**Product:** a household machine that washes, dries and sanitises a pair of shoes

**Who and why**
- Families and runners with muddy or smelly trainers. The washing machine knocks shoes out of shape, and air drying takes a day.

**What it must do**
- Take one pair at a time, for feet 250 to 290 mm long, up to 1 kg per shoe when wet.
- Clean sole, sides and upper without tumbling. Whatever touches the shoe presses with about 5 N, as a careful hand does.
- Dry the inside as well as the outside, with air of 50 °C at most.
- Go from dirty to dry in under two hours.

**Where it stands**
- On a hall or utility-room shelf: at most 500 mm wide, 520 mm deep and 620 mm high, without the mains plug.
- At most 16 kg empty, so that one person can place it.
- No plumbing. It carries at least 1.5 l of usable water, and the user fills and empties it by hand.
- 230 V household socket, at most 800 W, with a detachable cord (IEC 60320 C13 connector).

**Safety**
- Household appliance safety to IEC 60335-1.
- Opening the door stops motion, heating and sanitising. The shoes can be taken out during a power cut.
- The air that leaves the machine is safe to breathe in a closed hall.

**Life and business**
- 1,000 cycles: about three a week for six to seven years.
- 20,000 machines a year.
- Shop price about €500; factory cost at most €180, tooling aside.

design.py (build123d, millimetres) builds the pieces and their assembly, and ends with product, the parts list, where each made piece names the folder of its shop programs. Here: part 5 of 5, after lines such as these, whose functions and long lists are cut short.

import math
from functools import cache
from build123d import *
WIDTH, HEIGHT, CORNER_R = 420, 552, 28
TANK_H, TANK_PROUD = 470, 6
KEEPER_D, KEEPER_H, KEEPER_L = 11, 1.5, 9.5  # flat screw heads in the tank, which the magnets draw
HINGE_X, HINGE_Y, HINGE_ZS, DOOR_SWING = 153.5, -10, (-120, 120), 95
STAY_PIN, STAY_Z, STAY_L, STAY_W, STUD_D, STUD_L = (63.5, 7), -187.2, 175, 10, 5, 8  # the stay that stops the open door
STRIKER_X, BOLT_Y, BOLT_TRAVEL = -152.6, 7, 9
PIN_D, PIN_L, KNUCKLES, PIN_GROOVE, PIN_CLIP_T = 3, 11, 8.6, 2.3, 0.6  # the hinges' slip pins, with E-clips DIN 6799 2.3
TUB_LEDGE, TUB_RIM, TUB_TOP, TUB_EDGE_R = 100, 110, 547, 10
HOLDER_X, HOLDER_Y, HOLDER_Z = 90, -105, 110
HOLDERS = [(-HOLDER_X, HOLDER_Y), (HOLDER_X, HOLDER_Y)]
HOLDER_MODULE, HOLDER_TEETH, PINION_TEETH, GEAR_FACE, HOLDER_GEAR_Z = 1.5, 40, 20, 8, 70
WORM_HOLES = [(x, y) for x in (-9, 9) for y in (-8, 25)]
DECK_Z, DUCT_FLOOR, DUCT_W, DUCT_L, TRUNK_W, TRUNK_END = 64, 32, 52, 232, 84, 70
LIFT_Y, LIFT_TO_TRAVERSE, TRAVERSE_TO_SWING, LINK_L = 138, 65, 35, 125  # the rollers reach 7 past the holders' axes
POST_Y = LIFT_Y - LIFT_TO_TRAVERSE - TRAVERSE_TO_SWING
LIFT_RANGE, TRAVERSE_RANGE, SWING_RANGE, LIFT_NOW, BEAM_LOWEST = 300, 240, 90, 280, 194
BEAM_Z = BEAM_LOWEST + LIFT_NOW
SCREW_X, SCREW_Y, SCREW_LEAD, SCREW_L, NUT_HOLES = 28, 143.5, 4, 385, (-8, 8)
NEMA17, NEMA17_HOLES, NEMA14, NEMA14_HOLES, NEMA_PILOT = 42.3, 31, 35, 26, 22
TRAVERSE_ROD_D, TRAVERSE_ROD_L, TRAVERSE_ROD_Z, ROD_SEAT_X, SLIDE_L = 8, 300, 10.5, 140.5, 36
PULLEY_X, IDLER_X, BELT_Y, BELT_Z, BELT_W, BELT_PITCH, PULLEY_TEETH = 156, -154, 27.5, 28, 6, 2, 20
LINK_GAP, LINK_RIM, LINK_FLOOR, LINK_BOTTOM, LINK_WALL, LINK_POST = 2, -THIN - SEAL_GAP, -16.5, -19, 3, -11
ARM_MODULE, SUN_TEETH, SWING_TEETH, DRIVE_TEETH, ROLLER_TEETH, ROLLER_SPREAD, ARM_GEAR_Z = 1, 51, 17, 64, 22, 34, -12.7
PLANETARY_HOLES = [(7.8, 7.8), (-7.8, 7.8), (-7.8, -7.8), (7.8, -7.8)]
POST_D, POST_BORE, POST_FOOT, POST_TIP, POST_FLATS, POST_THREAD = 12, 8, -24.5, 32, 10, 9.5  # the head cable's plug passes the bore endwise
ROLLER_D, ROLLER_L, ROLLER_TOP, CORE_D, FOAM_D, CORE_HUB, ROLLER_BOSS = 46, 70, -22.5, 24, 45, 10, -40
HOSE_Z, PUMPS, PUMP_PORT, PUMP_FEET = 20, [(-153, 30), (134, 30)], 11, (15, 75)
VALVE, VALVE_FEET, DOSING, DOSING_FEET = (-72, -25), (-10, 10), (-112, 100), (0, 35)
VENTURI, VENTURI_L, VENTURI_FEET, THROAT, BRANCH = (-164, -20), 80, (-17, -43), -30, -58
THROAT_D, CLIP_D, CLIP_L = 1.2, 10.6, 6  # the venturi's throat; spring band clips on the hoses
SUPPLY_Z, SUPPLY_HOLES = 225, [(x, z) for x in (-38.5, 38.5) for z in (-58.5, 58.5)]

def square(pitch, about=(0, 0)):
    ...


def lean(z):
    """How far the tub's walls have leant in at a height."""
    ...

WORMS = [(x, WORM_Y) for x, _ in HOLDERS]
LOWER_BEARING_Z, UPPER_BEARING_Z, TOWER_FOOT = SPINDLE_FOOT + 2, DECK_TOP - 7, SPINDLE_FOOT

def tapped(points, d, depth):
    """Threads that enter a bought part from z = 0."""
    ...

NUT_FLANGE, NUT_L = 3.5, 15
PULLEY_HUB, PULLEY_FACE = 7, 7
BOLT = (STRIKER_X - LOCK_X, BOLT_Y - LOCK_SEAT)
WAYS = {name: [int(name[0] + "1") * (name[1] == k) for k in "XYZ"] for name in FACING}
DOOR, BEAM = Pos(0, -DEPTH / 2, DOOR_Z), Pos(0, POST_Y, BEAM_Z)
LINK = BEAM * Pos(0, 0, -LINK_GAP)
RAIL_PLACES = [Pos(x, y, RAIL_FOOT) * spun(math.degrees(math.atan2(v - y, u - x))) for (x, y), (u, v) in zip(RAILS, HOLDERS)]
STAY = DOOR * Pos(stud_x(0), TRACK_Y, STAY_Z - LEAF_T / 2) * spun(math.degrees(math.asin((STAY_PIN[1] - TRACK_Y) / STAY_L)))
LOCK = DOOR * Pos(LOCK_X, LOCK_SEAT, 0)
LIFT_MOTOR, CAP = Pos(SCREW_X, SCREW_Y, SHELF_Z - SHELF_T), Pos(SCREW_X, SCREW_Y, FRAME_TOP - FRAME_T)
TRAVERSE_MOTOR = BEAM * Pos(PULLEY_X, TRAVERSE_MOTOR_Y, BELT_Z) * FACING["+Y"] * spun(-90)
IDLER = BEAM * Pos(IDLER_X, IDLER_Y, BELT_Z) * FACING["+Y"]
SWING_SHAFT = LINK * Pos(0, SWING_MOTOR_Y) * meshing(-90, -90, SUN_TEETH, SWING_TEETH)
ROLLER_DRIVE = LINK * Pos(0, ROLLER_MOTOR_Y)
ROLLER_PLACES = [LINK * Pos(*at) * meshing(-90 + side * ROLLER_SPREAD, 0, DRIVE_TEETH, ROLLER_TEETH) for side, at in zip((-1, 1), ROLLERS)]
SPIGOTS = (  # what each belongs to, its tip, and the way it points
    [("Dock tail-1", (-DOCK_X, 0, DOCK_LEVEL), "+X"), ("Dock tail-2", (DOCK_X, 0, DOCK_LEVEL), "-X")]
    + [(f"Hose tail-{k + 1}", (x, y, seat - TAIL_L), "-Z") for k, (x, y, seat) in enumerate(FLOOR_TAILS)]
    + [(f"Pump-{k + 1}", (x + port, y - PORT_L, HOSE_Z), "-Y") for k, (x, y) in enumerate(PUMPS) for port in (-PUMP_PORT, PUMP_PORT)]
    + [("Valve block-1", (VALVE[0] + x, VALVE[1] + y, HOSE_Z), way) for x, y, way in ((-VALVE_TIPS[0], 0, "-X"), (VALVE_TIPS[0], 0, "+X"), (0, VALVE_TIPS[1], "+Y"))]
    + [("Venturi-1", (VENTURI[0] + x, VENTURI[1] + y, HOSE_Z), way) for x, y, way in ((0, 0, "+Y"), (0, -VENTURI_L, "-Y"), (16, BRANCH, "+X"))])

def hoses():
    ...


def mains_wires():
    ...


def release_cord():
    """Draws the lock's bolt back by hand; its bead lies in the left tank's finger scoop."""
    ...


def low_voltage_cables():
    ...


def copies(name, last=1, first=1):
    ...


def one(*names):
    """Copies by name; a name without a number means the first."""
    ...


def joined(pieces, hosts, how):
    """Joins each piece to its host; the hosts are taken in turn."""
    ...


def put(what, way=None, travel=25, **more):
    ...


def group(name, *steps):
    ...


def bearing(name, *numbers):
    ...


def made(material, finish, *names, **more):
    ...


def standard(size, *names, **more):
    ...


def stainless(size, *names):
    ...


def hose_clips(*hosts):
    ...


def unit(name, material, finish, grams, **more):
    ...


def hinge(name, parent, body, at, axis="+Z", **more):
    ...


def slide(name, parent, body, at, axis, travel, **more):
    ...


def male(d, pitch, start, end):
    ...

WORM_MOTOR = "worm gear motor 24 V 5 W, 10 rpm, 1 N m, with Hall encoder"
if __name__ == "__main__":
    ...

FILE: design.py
    LIFT_STEPPER = "lead screw stepper motor NEMA 17 x 48, 0.55 N m, 1.2 A, Tr8 x 4, 385 long, with nut"
    TRAVERSE_STEPPER = "stepper motor NEMA 14 x 40, 0.25 N m, 1 A, sealed, D shaft 5"
    SWING_MOTOR = "planetary gear motor 28 mm, 24 V 5 W, 150:1, 0.7 N m, with encoder"
    ROLLER_MOTOR = "planetary gear motor 28 mm, 24 V 8 W, 58:1, 76 rpm, 0.55 N m"
    IDLER_UNIT = "idler pulley GT2, 20 teeth, anodised, on sealed stainless ball bearings, bore 4"
    LOCK_UNIT = "motor door lock 24 V 4 W, 40 N, turning one way, with interlock switch and emergency release cord"
    PIECES = {
        **made("ABS", "silver paint", "Plinth"),
        **made("ABS", "#e6e4df plastic", "Front panel", "Side panel", "Top"),
        **made("ABS V0", "#e6e4df plastic", "Rear cover"),
        **made("ABS V0", "black plastic", "Board cover"),
        **made("ABS", "black plastic", "Light mask"),
        **made("PC", "#08080a plastic", "Door panel"),
        **made("PC", "#44484f plastic", "Light guide"),
        **made("PC", "clear", "Lamp lens"),
        **made("PC-ABS", "dark grey plastic", "Door frame"),
        **made("PP", "#0a74c8 plastic", "Tank face", "Tank back", "Holder half", "Holder other half"),
        **made("PP-GF30", "#0a74c8 plastic", "Filter"),  # filled, so that it is heavier than water and stays in the sump
        **made("PP", "light grey plastic", "Tub", "Tub floor", "Vent duct", "Spray rail", "Jet", "Cartridge dock"),
        **made("PP-GF30", "white plastic", "Beam", "Beam lid", "Cable tray", "Slide", "Belt clamp", "Link", "Link lid", "Motor cover", "Bearing cap"),
        **made("PBT-GF30 V0", "black plastic", "Drive deck", "Air duct"),
        **made("acetal (POM)", "white plastic", "Holder wheel", "Swing wheel", "Spring hub", "Drive gear", "Roller core", "Venturi"),
        **made("PA6", "black plastic", "Holder pinion", "Swing pinion", "Roller gear"),
        **made("HDPE", "white plastic", "Cartridge"),
        **made("silicone", "#0a8ad8 rubber", "Pull tab"),
        **made("silicone", "grey rubber", "Tank cap", "Slot lip"),
        **made("rubber EPDM", "black rubber", "Buffer"),
        **made("foam", "dark grey foam", "Door gasket", "Tub gasket", "Lamp gasket", "Vent gasket", "Link gasket", "Cover gasket",
               "Catalyst wrap", "Roller foam"),  # closed-cell EPDM
        **made("galvanised steel DX51D", "zinc steel", "Chassis", "Rear frame", "Motor shelf", "Bearing retainer"),
        **made("stainless steel 304", "stainless steel", "Hinge leaf", "Stay", "Motor bracket", "Idler bracket", "Spindle", "Lift rod",
               "Traverse rod", "Series spring", "Post washer"),
        **made("aluminium 6061-T6", "aluminium", "Bearing spacer"),
        **made("structural steel S355", "zinc steel", "Stay track"),

        **made("stainless steel 303", "stainless steel", "Roller shaft"),
        **made("stainless steel 303", "stainless steel", "Swing post", threads=[male(POST_D, 1, POST_TIP, POST_TIP - POST_THREAD)]),
        **made("FR4", "green", "Main board", "Display board", "Head board"),
        **stainless("TAPPING 2.2x6.5", "Head board screw", "Magnet screw"),
        **stainless("TAPPING 2.9x8", "Striker screw", "Track screw", "Lock screw", "Hall screw", "Tie screw", "Bracket screw"),
        **stainless("TAPPING 2.9x9.5", "Plinth screw", "Door screw", "Display screw", "Hinge screw", "Lamp screw", "Vent screw", "Blower screw",
                    "Venturi screw", "Nut screw", "Cap screw", "Lid screw", "Tray screw", "Dock screw"),
        **stainless("TAPPING 2.9x13", "Front screw", "Clamp screw"), **stainless("TAPPING 2.9x16", "Nose screw"), **stainless("TAPPING 2.9x19", "Cover screw"),
        **standard("TAPPING 3.5x9.5", "Rear screw"), **standard("TAPPING 3.5x13", "Post screw", "Tub screw"), **standard("TAPPING 3.5x16", "Deck screw"),
        # Metric screws and the post nut come with a locking patch on their threads, all but the earth screws.
        **stainless("ISO7045 M3x5", "Stepper screw", "Home screw", "Supply screw"), **stainless("ISO7045 M3x8", "Roller screw"),
        **standard("ISO7045 M3x6", "Worm motor screw", "Board screw", "Link motor screw"), **standard("ISO7045 M4x5", "Earth screw"),
        **standard("ISO7045 M4x6", "Chassis screw", "Shelf screw"), **standard("ISO7045 M4x8", "Rod screw", "Relay screw"), **standard("ISO10642 M3x8", "Retainer screw"),
        **stainless("ISO7045 M4x14", "Idler screw"), **stainless("ISO4026 M3x5", "Set screw"), **stainless("ISO4035 M12x1", "Post nut"),
        **standard("CLINCH M3", "Small clinch nut"), **standard("CLINCH M4", "Large clinch nut"), **standard("STANDOFF M3x8", "Standoff"),
        **standard("CLINCH M4", "Idler nut", material="stainless steel 17-4PH", finish="stainless steel"),  # the hardened kind, sold for stainless sheet
        **standard("DIN6799 5", "E-clip"), **stainless("DIN6799 2.3", "Hinge clip"), **standard("FOOT 20x5", "Foot"),
        **standard("MAGNET 10x3", "Panel magnet"), **standard("MAGNET 8x3", "Door magnet"), **standard("ORING 22x2.5", "O-ring", material="rubber EPDM"),
        "Spindle bearing inner": unit("ball bearing 6805 2RS", "steel", "steel", 9), "Spindle bearing outer": unit("ball bearing 6805 2RS", "steel", "steel", 13),
        **standard("BEARING 6801", "Swing bearing inner", "Swing bearing outer"),
        **standard("BEARING 608", "Screw bearing inner", "Screw bearing outer"),
        "Stay pin": unit("slotted spring pin ISO 8752 3 x 8", "stainless steel", "steel", 0.3),
        "Hinge pin": unit("clevis pin with head and E-clip groove 3 x 11", "stainless steel 303", "stainless steel", 0.7),
        "Stay stud": unit("knurled press pin with flat head 5 x 8", "brass", "brass", 1.7),
        **dict.fromkeys(("Keeper screw", "Door keeper"), unit("wafer-head screw for plastics 4.2 x 9.5, magnetic stainless", "stainless steel 430", "steel", 1.8,
                                                              threads=[male(4.2, -1.8, 0, -KEEPER_L)])),
        "Index magnet": unit("ring magnet 8 x 2.6 x 2, neodymium, epoxy-coated", "neodymium magnet", "black paint", 0.7),
        "Earth washer": unit("serrated lock washer DIN 6798 A 4.3", "spring steel", "zinc steel", 0.15),
        "Hose clip": unit("spring band hose clip 10 x 6", "stainless spring steel 301", "steel", 1.3),
        "Tube clip": unit("spring band hose clip 5 x 4", "stainless spring steel 301", "steel", 0.4),
        "Valve clip": unit("spring band hose clip 7 x 4", "stainless spring steel 301", "steel", 0.5),
        "Hose tail": unit("barbed hose tail for 6 mm hose, flanged, for welding in", "PP", "white plastic", 0.4),
        "Dock tail": unit("barbed hose tail for 6 mm hose, flanged, for solvent welding", "ABS", "white plastic", 0.4),
        "Touch ring": unit("conductive foam ring 15 x 9 x 4.5, self-adhesive", "foam", "dark grey foam", 0.1),
        "Release bead": unit("crimp-on pull bead 8 x 8 for a 2 mm cord", "PA6", "white plastic", 0.4),
        "Grommet": unit("slit rubber grommet for an 8 mm hole and a 2.5 cable, 1 mm panel", "rubber EPDM", "black rubber", 0.3, flexible=True),
        "Cable wrap": unit("closed-cell foam sealing tape, 4 wide", "foam", "dark grey foam", 0.1),
        "Cable seal": unit("slit cable seal for a 3.5 cable in an 8 bore", "silicone", "red rubber", 0.3),
        "Circlip": unit("shaft circlip DIN 471 12 x 1, groove 11.5 x 1.1, stainless", "stainless spring steel 301", "stainless steel", 0.6, flexible=True),
        "Ring magnet": unit("ring magnet 16 x 12 x 4, magnetised across, neodymium N48", "neodymium magnet", "nickel", 2.6),
        "Lift bush": unit("polymer sleeve bearing for wet use 10 x 12 x 10, flanged, bore D11", "filled pa6", "dark grey plastic", 0.7),
        "Slide bush": unit("polymer sleeve bearing for wet use 8 x 10 x 10, flanged, bore D11", "filled pa6", "dark grey plastic", 0.55),
        "Roller bush": unit("polymer sleeve bearing for wet use 6 x 8 x 6, flanged, bore D11", "filled pa6", "dark grey plastic", 0.3),
        "Spindle seal": unit("rotary shaft seal 25 x 35 x 7, FKM", "rubber FKM", "black rubber", 7),
        "Check valve": unit("flanged insert check valve 20 x 20 with a silicone flap, opening at 10 Pa", "acetal (POM)", "white plastic", 3),
        "Post seal": unit("rotary shaft seal 12 x 18 x 4, FKM", "rubber FKM", "black rubber", 1.4),
        "Roller seal": unit("rotary shaft seal 6 x 12 x 4, FKM", "rubber FKM", "black rubber", 0.8),
        "Roller sleeve": unit("knitted microfibre velvet roller sleeve 46 x 70", "fabric", "#7fb6e6 fabric", 3),
        "Worm motor": unit(WORM_MOTOR, "zinc alloy", "zinc steel", 155, threads=tapped(WORM_HOLES, 3, -5)),
        "Worm motor shaft": unit(WORM_MOTOR, "steel", "steel", 4.3),
        "Lift motor": unit(LIFT_STEPPER, "laminated steel", "black paint", 360, threads=tapped(square(NEMA17_HOLES), 3, -5)),
        "Lead screw": unit(LIFT_STEPPER, "stainless steel 304", "steel", 126, threads=[male(8, 2, 3, SCREW_L - 10)]),
        "Lead nut": unit(LIFT_STEPPER, "brass", "brass", 14, threads=[{**male(8, 2, 0, NUT_L), "male": False}]),
        "Traverse motor": unit(TRAVERSE_STEPPER, "laminated steel", "black paint", 200, threads=tapped(square(NEMA14_HOLES), 3, -5)),
        "Traverse motor shaft": unit(TRAVERSE_STEPPER, "stainless steel 303", "steel", 4),
        "Swing motor": unit(SWING_MOTOR, "steel", "steel", 170, threads=tapped(PLANETARY_HOLES, 3, -5)),
        "Swing motor shaft": unit(SWING_MOTOR, "steel", "steel", 5),
        "Roller motor": unit(ROLLER_MOTOR, "steel", "steel", 170, threads=tapped(PLANETARY_HOLES, 3, -5)),
        "Roller motor shaft": unit(ROLLER_MOTOR, "steel", "steel", 5),
        "Pulley": unit("timing pulley GT2, 20 teeth, anodised, bore 5", "aluminium", "aluminium", 6,
                       threads=[{"male": False, "d": 3, "pitch": 0.5, "from": [2.5, 0, PULLEY_HUB / 2], "to": [8, 0, PULLEY_HUB / 2]}]),
        "Idler": unit(IDLER_UNIT, "aluminium", "aluminium", 3),
        "Idler sleeve": unit(IDLER_UNIT, "stainless steel", "steel", 1.2),
        "Belt": unit("timing belt round-tooth 2 mm, 6 wide, endless, 660 long, 330 teeth, polyurethane with aramid cords", "TPU", "black rubber", 5, flexible=True),
        "Door lock": unit(LOCK_UNIT, "PA6", "black plastic", 30),
        "Lock bolt": unit(LOCK_UNIT, "stainless steel", "steel", 1),
        "Hall switch": unit("Hall switch 3.3 V, potted, with flange", "PA6", "black plastic", 1),
        "Eye": unit("infrared distance sensor 3.3 V, sealed, in a ribbed sleeve 12", "TPE", "black rubber", 3),
        "Thermistor": unit("thermistor probe 10 k, in a ribbed sleeve 6", "silicone", "grey rubber", 2),
        "Level sensor": unit("capacitive level sensor 3.3 V, self-adhesive", "ABS", "black plastic", 5),
        "Tank switch": unit("reed switch, potted, self-adhesive", "ABS", "black plastic", 3),
        "Leak probe": unit("water leak probe, self-adhesive", "ABS", "black plastic", 3),
        "Lamp": unit("LED bar 24 V 2 W, potted", "aluminium", "white plastic", 8),
        "Blower": unit("brushless radial blower 24 V 6 W, 72 x 25", "PBT", "black plastic", 80),
        "Exhaust fan": unit("round brushless axial fan 24 V 4 W, 50 x 18, 28 m3/h, 110 Pa, IP68", "PBT", "black plastic", 28),
        "Heater": unit("PTC air heater 230 V 500 W, insulated, with thermostat, thermal fuse and earth tab", "aluminium", "aluminium", 110),
        "Ozone generator": unit("ozone generator 24 V 4 W, 50 mg/h, potted", "epoxy", "black plastic", 40),
        "Catalyst": unit("ozone catalyst honeycomb 50 x 18, manganese oxide, 900 cpsi", "ceramic", "dark grey ceramic", 18),
        "Pump": unit("diaphragm water pump 24 V 15 W, 1.8 l/min, 3 bar", "PP", "black plastic", 230, threads=tapped([(0, y) for y in PUMP_FEET], 4, 6)),
        "Dosing pump": unit("peristaltic dosing pump 24 V 3 W, 20 ml/min", "PP", "white plastic", 70, threads=tapped([(0, y) for y in DOSING_FEET], 4, 6)),
        "Valve block": unit("twin solenoid water valve 24 V 2 x 4 W", "PP", "white plastic", 120, threads=tapped([(x, 0) for x in VALVE_FEET], 4, 6)),
        "Tank valve": unit("self-closing tank valve, 8 mm nose with O-ring, for welding in", "PP", "white plastic", 2),
        "Cartridge valve": unit("self-closing bottle valve with air inlet, 8 mm nose with O-ring, for welding in", "HDPE", "white plastic", 2),
        "Air valve": unit("air inlet check valve, push-on, 4 mm", "silicone", "red rubber", 0.3),
        "Filter mesh": unit("filter screen 35, mesh 0.3, with a rim for welding in", "PP", "white plastic", 0.4),
        "Power supply": unit("power supply 230 V to 24 V 150 W, enclosed, with terminal cover", "aluminium", "aluminium", 480, threads=tapped(SUPPLY_HOLES, 3, 4)),
        "Heater relay": unit("solid state relay 10 A 230 V, control 24 V, with terminal cover", "epoxy", "black plastic", 100),
        "Mains inlet": unit("IEC 60320 C14 inlet with two-pole switch and fuse T 4 A, 230 V 10 A, snap-in for 2.5 mm", "PA6", "black plastic", 28),
        "Earth terminal": unit("crimp ring terminal for M4", "copper", "tin", 1),
    }

    BODIES = {
        "frame": one("Chassis"),
        "door": one("Door panel", "Light guide", "Light mask", "Door frame", "Door gasket", "Pull tab", "Display board", "Hinge leaf-3", "Stay pin")
        + copies("Display screw", 4) + copies("Hinge pin", 2) + copies("Hinge clip", 2) + copies("Striker screw", 3) + copies("Door screw", 6)
        + copies("Door magnet", 3) + copies("Touch ring", 7),
        "stay": one("Stay", "Stay stud"),
        "bolt": one("Lock bolt"),
        "lead screw": one("Lead screw", "Screw bearing inner"),
        "lift": one("Beam", "Beam lid", "Cable wrap", "Lead nut", "Motor bracket", "Idler bracket", "Traverse motor", "Idler sleeve", "Idler screw", "Belt", "Index magnet-3",
                    "Magnet screw-3", "Hall switch-4", "Hall screw-3", "Idler nut", "Cable tray") + copies("Lid screw", 4) + copies("Lift bush", 4) + copies("Traverse rod", 2)
        + copies("Tray screw", 4) + copies("Bracket screw", 4) + copies("Nut screw", 2) + copies("Stepper screw", 8, 5),
        "pulley": one("Pulley", "Set screw", "Traverse motor shaft"),
        "idler": one("Idler"),
        "slide": one("Slide", "Belt clamp", "Swing post", "Post nut", "Cable seal", "Ring magnet", "Swing wheel", "Spring hub", "Index magnet-4", "Magnet screw-4")
        + one("Post washer", "Circlip") + copies("Slide bush", 4) + copies("Clamp screw", 2) + copies("Series spring", 4) + copies("Swing bearing inner", 2),
        "link": one("Link", "Link lid", "Link gasket", "Motor cover", "Cover gasket", "Nose screw", "Head board", "Swing motor", "Roller motor", "Post seal")
        + copies("Cover screw", 4) + copies("Head board screw", 2) + copies("Link motor screw", 4) + copies("Roller bush", 4) + copies("Roller seal", 2)
        + copies("Swing bearing outer", 2),
        "swing rotor": one("Swing motor shaft", "Swing pinion"),
        "roller rotor": one("Roller motor shaft", "Drive gear"),
    }
    TOES_AWAY = {"left holder": 180, "right holder": 180}  # the holders turn their toes away before the arm sweeps past them
    JOINTS = [
        slide("lock", "frame", "bolt", (LOCK * Pos(*BOLT)).position, "-Z", [0, BOLT_TRAVEL]),
        hinge("door", "frame", "door", (DOOR * Pos(HINGE_X, HINGE_Y)).position, range=[0, DOOR_SWING], after={"lock": BOLT_TRAVEL}, holds_by="hand"),
        hinge("stay", "door", "stay", (DOOR * Pos(*STAY_PIN, STAY_Z)).position),
        slide("lift", "frame", "lift", (0, LIFT_Y, BEAM_Z), "+Z", [-LIFT_NOW, LIFT_RANGE - LIFT_NOW]),
        hinge("lead screw", "frame", "lead screw", LIFT_MOTOR.position),
        slide("traverse", "lift", "slide", (0, POST_Y, BEAM_Z + TRAVERSE_ROD_Z), "+X", [-TRAVERSE_RANGE / 2, TRAVERSE_RANGE / 2],
              after={**TOES_AWAY, "lift": LIFT_RANGE - LIFT_NOW}),
        hinge("pulley", "lift", "pulley", TRAVERSE_MOTOR.position, "+Y"),
        hinge("idler", "lift", "idler", IDLER.position, "+Y"),
        # Each axis has its whole range; the controller keeps the rollers off walls and shoes where two ranges add up.
        hinge("swing", "slide", "link", LINK.position, range=[-SWING_RANGE, SWING_RANGE], after=TOES_AWAY),
        hinge("swing rotor", "link", "swing rotor", (SWING_SHAFT * Pos(0, 0, LINK_BOTTOM)).position),
        hinge("roller rotor", "link", "roller rotor", (ROLLER_DRIVE * Pos(0, 0, LINK_BOTTOM)).position),
    ]
    COUPLES = [
        {"follows": "lead screw", "drive": "lift", "ratio": -360 / SCREW_LEAD, "between": one("Lead screw", "Lead nut"), "unit": True},
        {"follows": "pulley", "drive": "traverse", "ratio": -360 / (PULLEY_TEETH * BELT_PITCH), "between": one("Pulley", "Belt clamp"), "belt": "Belt-1"},
        {"follows": "idler", "drive": "pulley", "between": one("Idler", "Pulley"), "belt": "Belt-1"},
        {"follows": "swing rotor", "drive": "swing", "ratio": SUN_TEETH / SWING_TEETH, "between": one("Swing pinion", "Swing wheel")},
        {"follows": "roller rotor", "drive": "left roller", "ratio": -ROLLER_TEETH / DRIVE_TEETH, "between": one("Drive gear", "Roller gear-1")},
        {"follows": "right roller", "drive": "roller rotor", "ratio": -DRIVE_TEETH / ROLLER_TEETH, "between": one("Roller gear-2", "Drive gear")},
    ]
    DRIVES = [
        {"joint": "lift", "by": one("Lift motor", "Lead screw"), "rated": 60, "peak": 120, "speed": 40},
        {"joint": "traverse", "by": one("Traverse motor", "Traverse motor shaft"), "rated": 18, "peak": 26, "speed": 60},
        {"joint": "swing", "by": one("Swing motor", "Swing motor shaft"), "rated": 1.5, "peak": 2.5, "speed": 45},
        {"joint": "left roller", "by": one("Roller motor", "Roller motor shaft"), "rated": 0.15, "peak": 0.4, "speed": 1320},
        {"joint": "lock", "by": one("Door lock", "Lock bolt"), "rated": 30, "peak": 40, "speed": 5},
    ]
    ASIDE = []  # groups that each side has
    for k, hand in ((1, "left"), (2, "right")):
        def its(*names):
            return [f"{name}-{k}" for name in names]

        out = 2 * k - 3
        inward, outward = ("+X", "-X")[::-out]
        BODIES[f"{hand} holder"] = (its("Spindle", "Holder wheel", "Index magnet", "Magnet screw", "Holder half", "Holder other half", "Spindle bearing inner")
                                    + its("O-ring", "Check valve") + [f"Spindle bearing inner-{k + 2}"])
        BODIES[f"{hand} pinion"] = its("Worm motor shaft", "Holder pinion")
        BODIES[f"{hand} roller"] = its("Roller shaft", "Roller gear", "E-clip", "Roller core", "Roller screw", "Roller foam", "Roller sleeve")
        JOINTS += [hinge(f"{hand} holder", "frame", f"{hand} holder", (*HOLDERS[k - 1], UPPER_BEARING_Z)),
                   hinge(f"{hand} pinion", "frame", f"{hand} pinion", (*WORMS[k - 1], DECK_Z)),
                   hinge(f"{hand} roller", "link", f"{hand} roller", (ROLLER_PLACES[k - 1] * Pos(0, 0, LINK_BOTTOM)).position)]
        COUPLES.append({"follows": f"{hand} pinion", "drive": f"{hand} holder", "ratio": -HOLDER_TEETH / PINION_TEETH, "between": its("Holder pinion", "Holder wheel")})
        # The brake is the worm, which locks itself
        DRIVES.append({"joint": f"{hand} holder", "by": its("Worm motor", "Worm motor shaft"), "rated": 1.5, "peak": 3, "speed": 30, "brake": True})
        ASIDE += [
            group(f"{hand} spindle", put(its("Spindle")), put(its("Holder wheel"), "-Z", 35), put(bearing("Spindle", k + 2), "-Z", 30),
                  put(its("Index magnet", "Check valve"), "+Z"), put(its("Magnet screw"), "+Z")),
            group(f"{hand} roller shaft", put(its("Roller shaft")), put(its("Roller gear"), "+Z"),
                  put(its("E-clip"), path=[[round(-12 * v, 2) for v in ROLLER_PLACES[k - 1].x_axis.direction]])),
            group(f"{hand} roller", put(its("Roller core")), put(its("Roller foam"), "-Z", 75), put(its("Roller sleeve"), "-Z", 75)),
            group(f"{hand} rail", put(its("Spray rail")),
                  put(copies("Jet", 3 * k, 3 * k - 2), path=[[round(10 * v, 2) for v in RAIL_PLACES[k - 1].x_axis.direction]])),
            group(f"{hand} holder", put(its("Holder half")), put(its("Holder other half"), "-X")),
            group(f"{hand} side", put(its("Side panel")), put(copies("Panel magnet", 8, k)[::2], outward),
                  put(its("Level sensor", "Dock tail") + (one("Tank switch") if hand == "right" else []), inward), *hose_clips(*its("Dock tail"))),
            group(f"{hand} tank", put(its("Tank back")), put(its("Tank face"), outward), put(its("Tank valve") + copies("Keeper screw", 8, k)[::2], inward),
                  put(its("Tank cap"), "+Z"), *[put(f"{name}-5", inward) for name in ("Index magnet", "Magnet screw") if hand == "right"]),
        ]

    JOINS = (
        joined(copies("Foot", 4) + one("Leak probe"), one("Chassis"), "glue")
        + joined(copies("Tank face", 2) + copies("Tank valve", 2), copies("Tank back", 2), "weld") + joined(copies("Tank cap", 2), copies("Tank back", 2), "press")
        + joined(copies("Panel magnet", 8), copies("Side panel", 2), "glue") + joined(copies("Keeper screw", 8), copies("Panel magnet", 8), "magnet")
        + joined(copies("Level sensor", 2) + copies("Dock tail", 2), copies("Side panel", 2), "glue") + joined(one("Tank switch"), one("Side panel-2"), "glue")
        + joined(one("Cartridge valve"), one("Cartridge"), "weld") + joined(one("Cartridge valve"), one("Cartridge dock"), "press")
        + joined(one("Mains inlet"), one("Rear cover"), "snap")
        + joined(one("Door gasket") + copies("Door magnet", 3), one("Door frame"), "glue") + joined(one("Door panel"), one("Light guide"), "overmould")
        + joined(one("Light mask"), one("Light guide"), "glue") + joined(copies("Touch ring", 7), one("Display board"), "glue")
        + joined(one("Stay pin"), one("Door frame"), "press") + joined(one("Stay stud"), one("Stay"), "press") + joined(copies("Hinge clip", 2), copies("Hinge pin", 2), "snap")
        + joined(copies("Eye", 2) + one("Thermistor-2") + copies("Catalyst wrap", 2), one("Tub"), "press")
        + joined(one("Catalyst", "Exhaust fan"), copies("Catalyst wrap", 2), "press")
        + joined(copies("Slot lip", 2), one("Tub"), "clamp")
        + joined(one("Lamp"), one("Lamp lens"), "glue") + joined(one("Thermistor"), one("Air duct"), "press")
        + joined(copies("Jet", 6), 3 * one("Spray rail-1") + 3 * one("Spray rail-2"), "weld") + joined(copies("Spray rail", 2), one("Tub floor"), "weld")
        + joined(copies("Spindle seal", 2), one("Tub floor"), "press") + joined(copies("Hose tail", 4), one("Tub floor"), "weld")
        + joined(one("Filter"), one("Tub floor"), "rests") + joined(one("Filter mesh"), one("Filter"), "weld")
        + joined(one("Air valve"), one("Venturi"), "press") + joined(copies("Hose clip", len(SPIGOTS)), [host for host, _, _ in SPIGOTS], "clamp")
        + joined(copies("Tube clip", 2) + one("Valve clip"), one("Venturi", "Dosing pump", "Air valve"), "clamp")
        + joined(copies("Grommet", 2), one("Vent duct"), "snap") + joined(one("Cable seal"), one("Swing post"), "press")
        + joined(copies("Spindle bearing outer", 4), one("Drive deck"), "press")
        + joined(copies("Spindle bearing inner", 4) + copies("Holder wheel", 2) + copies("Check valve", 2) + copies("O-ring", 2), copies("Spindle", 2), "press")
        + joined(copies("Holder pinion", 2), copies("Worm motor shaft", 2), "press")
        + joined(copies("Holder other half", 2), copies("Holder half", 2), "weld") + joined(copies("Holder half", 2), copies("O-ring", 2), "snap")
        + joined(copies("Large clinch nut", 7) + copies("Small clinch nut", 3) + copies("Standoff", 6), one("Rear frame"), "press")
        + joined(one("Idler nut", "Large clinch nut-8"), one("Idler bracket", "Chassis"), "press")
        + joined(copies("Buffer", 4), copies("Lift rod", 2), "press")
        + joined(one("Screw bearing inner", "Screw bearing outer"), one("Lead screw", "Bearing cap"), "press")
        + joined(copies("Lift bush", 4), one("Beam"), "press") + joined(copies("Slide bush", 4), one("Slide"), "press")
        + joined(copies("Swing bearing inner", 2), one("Swing post"), "press") + joined(one("Ring magnet"), one("Swing post"), "glue")
        + joined(one("Circlip"), one("Swing post"), "snap") + joined(one("Swing post"), one("Slide"), "press")
        + joined(copies("Swing bearing outer", 2), one("Link", "Link lid"), "press") + joined(one("Post seal"), one("Link lid"), "press")
        + joined(copies("Roller bush", 4) + copies("Roller seal", 2), one("Link"), "press")
        + joined(one("Swing pinion"), one("Swing motor shaft"), "press")
        + joined(copies("Roller gear", 2) + one("Drive gear"), copies("Roller shaft", 2) + one("Roller motor shaft"), "press")
        + joined(copies("E-clip", 2), copies("Roller shaft", 2), "snap")
        + joined(copies("Roller foam", 2), copies("Roller core", 2), "press") + joined(copies("Roller sleeve", 2), copies("Roller foam", 2), "press")
    )

    ORDER = ASIDE + [
        group("duct", put("Air duct"), put(one("Blower", "Heater"), "+Z", 40), put(copies("Blower screw", 2), "+Z", 35), put("Thermistor", "-Z")),
        group("deck", put("Drive deck"), put(bearing("Spindle", 1), "+Z"), put(bearing("Spindle", 2), "+Z"), put(copies("Bearing spacer", 2), "+Z"),
              put(copies("Hall switch", 2), "+Z"), put(copies("Hall screw", 2), "+Z"),
              # Each spindle brings its upper bearing along; a forked shim under the wheel drives the outer ring, and the anvil backs the lower inner ring.
              put("@left spindle", "+Z", 35), put("@right spindle", "+Z", 35), put(copies("Bearing retainer", 2), "+Y", 70),
              put(one("Worm motor-1", "Worm motor shaft-1"), "-Z"), put(one("Worm motor-2", "Worm motor shaft-2"), "-Z"), put(copies("Worm motor screw", 4), "+Z"),
              put(copies("Retainer screw", 4), "+Z"), put(copies("Holder pinion", 2), "+Z")),
        group("floor", put("Tub floor"), put(copies("Spindle seal", 2), "+Z"), put(copies("Hose tail", 4), "-Z"), *hose_clips(*copies("Hose tail", 4)),
              put("@deck", "-Z", 90), put(copies("O-ring", 2), "+Z"), put("@duct", "-Z", 40), put(copies("Deck screw", 8), "-Z", 50),
              put("Plinth", "-Z", 70), put(copies("Post screw", 4), "-Z", 70)),
        group("link lid", put("Link lid"), put(bearing("Swing", 2), "-Z"), put("Post seal", "+Z")),
        group("link", put("Link"), put(bearing("Swing", 1), "-Z"), put(copies("Roller bush", 2), "+Z"), put(copies("Roller bush", 4, 3), "-Z"),
              put(copies("Roller seal", 2), "-Z"), put(one("Swing motor", "Swing motor shaft"), "-Z"), put(one("Roller motor", "Roller motor shaft"), "-Z"),
              put(copies("Link motor screw", 4), "+Z"), put("Swing post", "+Z", 30), put("Circlip", "-Z"), put("Ring magnet", "-Z"),
              put("Swing wheel", "+Z", 50), put(copies("Series spring", 4), "+Z"), put("Spring hub", "+Z", 50), put(one("Swing pinion", "Drive gear"), "+Z"),
              put("@left roller shaft", "+Z", 65), put("@right roller shaft", "+Z", 65), put("Link gasket", "+Z", 40), put("@link lid", "+Z", 50), put("Nose screw", "-Z"),
              put("Head board", "-Z", 70), put(copies("Head board screw", 2), "-Z"), put("Cover gasket", "-Z", 80), put("Motor cover", "-Z", 80),
              put(copies("Cover screw", 4), "-Z"), put("Post washer", "+Z", 30), put("@left roller", "-Z", 50), put("@right roller", "-Z", 50),
              put(copies("Roller screw", 2), "-Z", 40)),
        group("slide", put("Slide"), put(copies("Slide bush", 2), "-X"), put(copies("Slide bush", 4, 3), "+X"), put("Index magnet-4", "+Z"),
              put("Magnet screw-4", "+Z"), put(copies("Traverse rod", 2), "+X", 180)),
        group("traverse motor", put("Motor bracket"), put(one("Traverse motor", "Traverse motor shaft"), "-Y"), put(copies("Stepper screw", 8, 5), "+Y"),
              put("Pulley", "+Y"), put("Set screw", "+Z")),
        group("idler", put("Idler bracket"), put("Idler nut", "-Y"), put(one("Idler", "Idler sleeve"), "+Y"), put("Idler screw", "+Y")),
        group("beam", put("Beam"), put(copies("Lift bush", 2), "-Z"), put(copies("Lift bush", 4, 3) + one("Index magnet-3"), "+Z"), put("Hall switch-4", "+Z", 45),
              put(one("Hall screw-3", "Magnet screw-3"), "+Z", 50), put("@slide", "+Z", 50),
              put("@traverse motor", "+Z", 50), put("@idler", "+Z", 50), put(copies("Bracket screw", 4), "+Z", 50),
              put("Belt", in_place="wound"), put("Belt clamp", path=[[0, 0, 3], [0, -12, 0], [0, 0, 30]]), put(copies("Clamp screw", 2), "+Z", 35),
              put("@link", "-Z", 35), put("Post nut", "+Z", 30), put("Cable tray", "+Z"), put(copies("Tray screw", 4), "+Z"),
              put(one("Cable seal", "Cable wrap"), "+Z"), put("Beam lid", "+Z", 40), put(copies("Lid screw", 4), "+Z")),
        group("cap", put("Bearing cap"), put(bearing("Screw", 1), "+Z")),
        group("lift", put("Motor shelf"), put(one("Lift motor", "Lead screw", "Lead nut"), "-Z", 390), put(copies("Stepper screw", 4), "+Z"),
              put(copies("Lift rod", 2), "+Z"), put(copies("Rod screw", 2), "-Z"), put(copies("Buffer", 2), "+Z", 390), put("@beam", "+Z", 100),
              put(copies("Nut screw", 2), "-Z"), put(copies("Buffer", 4, 3), "+Z"), put("@cap", "+Z")),
        group("rear frame", put("Rear frame"), put(copies("Large clinch nut", 2) + one("Small clinch nut-3"), "+Z"), put(copies("Large clinch nut", 4, 3), "+Y"),
              put(copies("Large clinch nut", 7, 5) + copies("Small clinch nut", 2) + copies("Standoff", 6), "-Y"),
              put(one("Power supply", "Heater relay", "Earth terminal", "Main board"), "+Y"), put(copies("Supply screw", 4), "-Y"), put("Earth washer", "+Y"),
              put(copies("Relay screw", 2) + one("Earth screw") + copies("Board screw", 6), "+Y", 30), put("Board cover", "+Y"), put(copies("Board screw", 8, 7), "+Y"),
              put("Hall switch-3", "-Z"), put("Home screw", "-Z"), put("@lift", path=[[0, 0, -20], [0, -80, 0]]),
              put(copies("Rod screw", 4, 3) + copies("Cap screw", 2), "+Z"), put(copies("Shelf screw", 2), "-Y")),
        group("lamp", put("Lamp lens"), put("Lamp", "-Y"), put("Lamp gasket", "+Y")),
        group("catalyst", put("Catalyst"), put("Catalyst wrap", "+Y")),
        group("exhaust fan", put("Exhaust fan"), put("Catalyst wrap-2", "+Y")),
        group("vent duct", put("Vent duct"), put(copies("Grommet", 2), "+Y")),
        group("stay", put("Stay"), put("Stay stud", "+Z"), put("Stay track", "-Z")),
        group("tub", put("Tub"), *[put(lip, path=[[0, round(lean(TUB_RIM + 450), 2), -450]]) for lip in copies("Slot lip", 2)],
              put("@catalyst", "+Y", 40), put("@exhaust fan", "+Y"), put(copies("Eye", 2) + one("Thermistor-2", "Blower-2", "Ozone generator"), "+Y"),
              put(copies("Blower screw", 4, 3) + copies("Vent screw", 2), "+Y"),
              put("Vent gasket", "+Y", 30), put("@vent duct", "+Y", 30), put(copies("Vent screw", 4, 3), "+Y"), put("@lamp", "-Y"), put(copies("Hinge leaf", 2), "-Y"),
              put("@stay", "-Y"), put(copies("Lamp screw", 2) + copies("Hinge screw", 6) + copies("Track screw", 4), "-Y")),
        group("filter", put("Filter"), put("Filter mesh", "-Z")),
        group("door panel", put("Light guide"), put("Door panel", "-Y"), put("Light mask", "+Y")),
        group("door", put("Door frame"), put(one("Door gasket") + copies("Door magnet", 3), "+Y"), put(one("Hinge leaf-3", "Display board", "Pull tab"), "-Y"),
              put(copies("Display screw", 4) + copies("Striker screw", 3) + copies("Touch ring", 7), "-Y"), put("@door panel", "-Y"), put(copies("Door screw", 6), "+Y")),
        group("cartridge", put("Cartridge"), put("Cartridge valve", "-Y")),

        put("Chassis"), put(copies("Foot", 4) + one("Large clinch nut-8"), "-Z"), *[put(f"Earth {name}-2", "+Z") for name in ("terminal", "washer", "screw")],
        put(copies("Pump", 2) + one("Valve block", "Dosing pump", "Venturi", "Leak probe"), "+Z"), put("Air valve", "-X"),
        *hose_clips("Pump-1", "Pump-2", "Valve block", "Venturi"), put("Valve clip", "-X", 15), put("Tube clip-1", "+X", 10), put("Tube clip-2", "+Z", 10),
        put(copies("Chassis screw", 10, 3) + copies("Venturi screw", 2), "-Z"), put("@floor", "+Z", 60), put("Tub gasket", "+Z", 40), put(copies("Plinth screw", 6), "-Z"),
        put("@rear frame", "+Z", 140), put(copies("Chassis screw", 2), "-Z"), put("@left rail", "+Z"), put("@right rail", "+Z"),
        put("@tub", "+Z", 460), put(copies("Tub screw", 4), "+Z"), put("Tie screw-1", path=[[0, 9, 0], [-30, 0, 0]]), put("Tie screw-2", path=[[0, 9, 0], [30, 0, 0]]),
        put("Cartridge dock", "+Y"), put(copies("Dock screw", 3), "+Y"),
        put(one("Door lock", "Lock bolt"), "-Y"), put(copies("Lock screw", 2), "-Y"), put("Front panel", "-Y", 50), put(copies("Front screw", 4) + copies("Door keeper", 3), "-Y"),
        put("@filter", path=[[0, 0, 70], [0, -100, 0]]),
        *[put(f"@{hand} holder", path=[[0, 0, 40], [0, -200, 0]]) for hand in ("left", "right")],
        put("@door", "-Y", 30, aside={"Lock bolt-1": [0, 0, -BOLT_TRAVEL]}),
        put("Hinge pin-1", path=[[0, 0, PIN_L + 0.3], [15, 0, 0]]), put("Hinge pin-2", path=[[0, 0, -PIN_L - 0.3], [15, 0, 0]]), put(copies("Hinge clip", 2), "+X", 15),
        put("Stay pin", path=[[0, 0, -55], [120, 0, 0], [12, 25, 0], [30, 0, 0]]),
        put("@left side", path=[[0, 6, 0], [-50, 0, 0]]), put("@right side", path=[[0, 6, 0], [50, 0, 0]]), put("Top", path=[[0, 6, 0], [0, 0, 20]]),
        put("Release bead", "-X"), put("Rear cover", "+Y", 100), put(copies("Rear screw", 4), "+Y", 100), put("Mains inlet", "+Y", 80), put("@cartridge", "+Y", 80),
        put("@left tank", "-X", 30), put("@right tank", "+X", 30),
    ]

    product = {
        "name": "Shoe washing, drying and sanitizing robot",
        "yearly": 20000,
        "pieces": PIECES,
        "bodies": BODIES,
        "joins": JOINS,
        "joints": JOINTS,
        "stops": [{"joint": "door", "at": 0, "between": one("Door magnet", "Door keeper")},
                  {"joint": "door", "at": DOOR_SWING, "between": one("Stay stud", "Stay track")},
                  *[{"joint": "lock", "at": end, "between": one("Lock bolt", "Door lock")} for end in (0, BOLT_TRAVEL)],
                  {"joint": "lift", "at": -LIFT_NOW, "between": one("Lift bush-1", "Buffer-1")},
                  {"joint": "lift", "at": LIFT_RANGE - LIFT_NOW, "between": one("Lift bush-3", "Buffer-3")},
                  {"joint": "traverse", "at": -TRAVERSE_RANGE / 2, "between": one("Slide bush-1", "Beam")},
                  {"joint": "traverse", "at": TRAVERSE_RANGE / 2, "between": one("Slide bush-3", "Beam")}],
        "loops": [{"between": ["frame", "stay"], "type": "slot", "at": [round(v, 3) for v in STAY.position], "axis": WAYS["+Z"], "along": WAYS["+X"]}],
        "bends": [[lip, piece] for lip in copies("Slot lip", 2) for piece in one("Beam", "Beam lid")],
        "couples": COUPLES,
        "drives": DRIVES,
        "tools": [{"on": "Roller core-1", "at": [round(v, 1) for v in (LINK * Pos(0, -LINK_L, ROLLER_TOP - ROLLER_L / 2)).position], "payload_kg": 0.5},
                  *[{"on": f"Holder half-{k + 1}", "at": [*at, HOLDER_Z + 180], "payload_kg": 1} for k, at in enumerate(HOLDERS)]],
        # Rails
        #   230 V, 3 A: inlet (fuse, two-pole switch) to the power supply, and through the heater relay to the heater (2.2 A); earth to rear frame, chassis and heater.
        #   The heater is pulsed so that the air in the duct stays at 50 C at most.
        #   24 V, 6.5 A: power supply to the main board, cable "supply"; blowers, exhaust fan, lamp and lock stay on this rail with the door open.
        #   24 V switched, 5 A: through the main board's relay, whose coil the door lock's switch feeds, and a transistor that charges the rail slowly
        #   once the contact has closed, and cuts it too; the axes' motors, pumps, valves, ozone and heater relay. The controller reads switch and rail apart.
        #   3.3 V, 1 A: a converter on the main board; controller, display and sensors.
        # Loads, their drivers and their cables (named as the sockets)
        #   lift and traverse stepper, 1.2 A and 1 A: a stepper driver each; "lift motor", "traverse motor".
        #   holder motors, 0.65 A stalled: a bridge each, encoders on counter inputs; "left holder", "right holder".
        #   swing and roller motor, limited to 1 A: a bridge each; "head" to the head board, which carries the angle sensor, and two short leads from there.
        #   Both channels of the swing motor's encoder come back through "head", which has nine cores, to counter inputs.
        #   pumps 0.7 A, dosing pump, valves, blowers, exhaust fan, ozone, lamp, lock and heater relay: a low-side switch each.
        #   Hall switches, eyes, thermistors, level sensors and leak probe: an input each. Touch keys and LEDs: the display board, cable "display".
        #   The waste tank's reed switch: an input, "waste tank"; neither pump runs while it is open.
        "cables": hoses() + mains_wires() + low_voltage_cables() + [release_cord()],
        "order": ORDER,
        "show": [{"move": {"lock": BOLT_TRAVEL}, "seconds": 0.2},
                 {"move": {"door": DOOR_SWING}, "seconds": 0.8},
                 {"move": {"lift": -250, "left holder": -35, "right holder": -20}, "seconds": 0.5},
                 {"move": {"traverse": 10, "swing": -35, "left roller": 360}, "seconds": 0.3},
                 {"move": {"lift": -20, "traverse": 13, "left roller": 1440}, "seconds": 0.8},  # up the left sole
                 {"move": {"traverse": 60}, "seconds": 0.2},
                 {"move": {"lift": -130, "left holder": 145, "right holder": -162}, "seconds": 0.5},
                 {"move": {"traverse": 10, "left roller": 1800}, "seconds": 0.2},
                 {"move": {"lift": 0, "traverse": -43, "swing": -18, "left holder": 162, "left roller": 2520}, "seconds": 0.7},  # up the left instep to the toe
                 {"move": {"traverse": 43, "swing": 18, "left roller": 2880}, "seconds": 0.4},
                 {"move": {"lift": -130, "traverse": -10, "swing": 35, "right holder": -145, "left roller": 3600}, "seconds": 0.7},  # down the right instep
                 {"move": {"traverse": -60}, "seconds": 0.2},
                 {"move": {"lift": -20, "left holder": 360, "right holder": -325}, "seconds": 0.5},
                 {"move": {"traverse": -13, "left roller": 3960}, "seconds": 0.2},
                 {"move": {"lift": -250, "traverse": -10, "left roller": 5040}, "seconds": 0.8},  # down the right sole
                 {"move": {"traverse": 0, "swing": 0, "right holder": -360}, "seconds": 0.3},
                 {"move": {"lift": 0}, "seconds": 0.5},
                 {"move": {"door": 0}, "seconds": 0.6},
                 {"move": {"lock": 0}, "seconds": 0.2}],
        "spec": {"grams": 14000, "size": [WIDTH + 2 * TANK_PROUD, None, HEIGHT], "volts": 230, "watts": 650, "hot": {"Heater-1": 120},
                 "flows": [{"of": "water", "bar": 3, "in": [VENTURI[0], VENTURI[1] - 2, HOSE_Z],
                            "out": [VENTURI[0], VENTURI[1] - VENTURI_L + 2, HOSE_Z], "bore": THROAT_D - 0.1}]},
    }
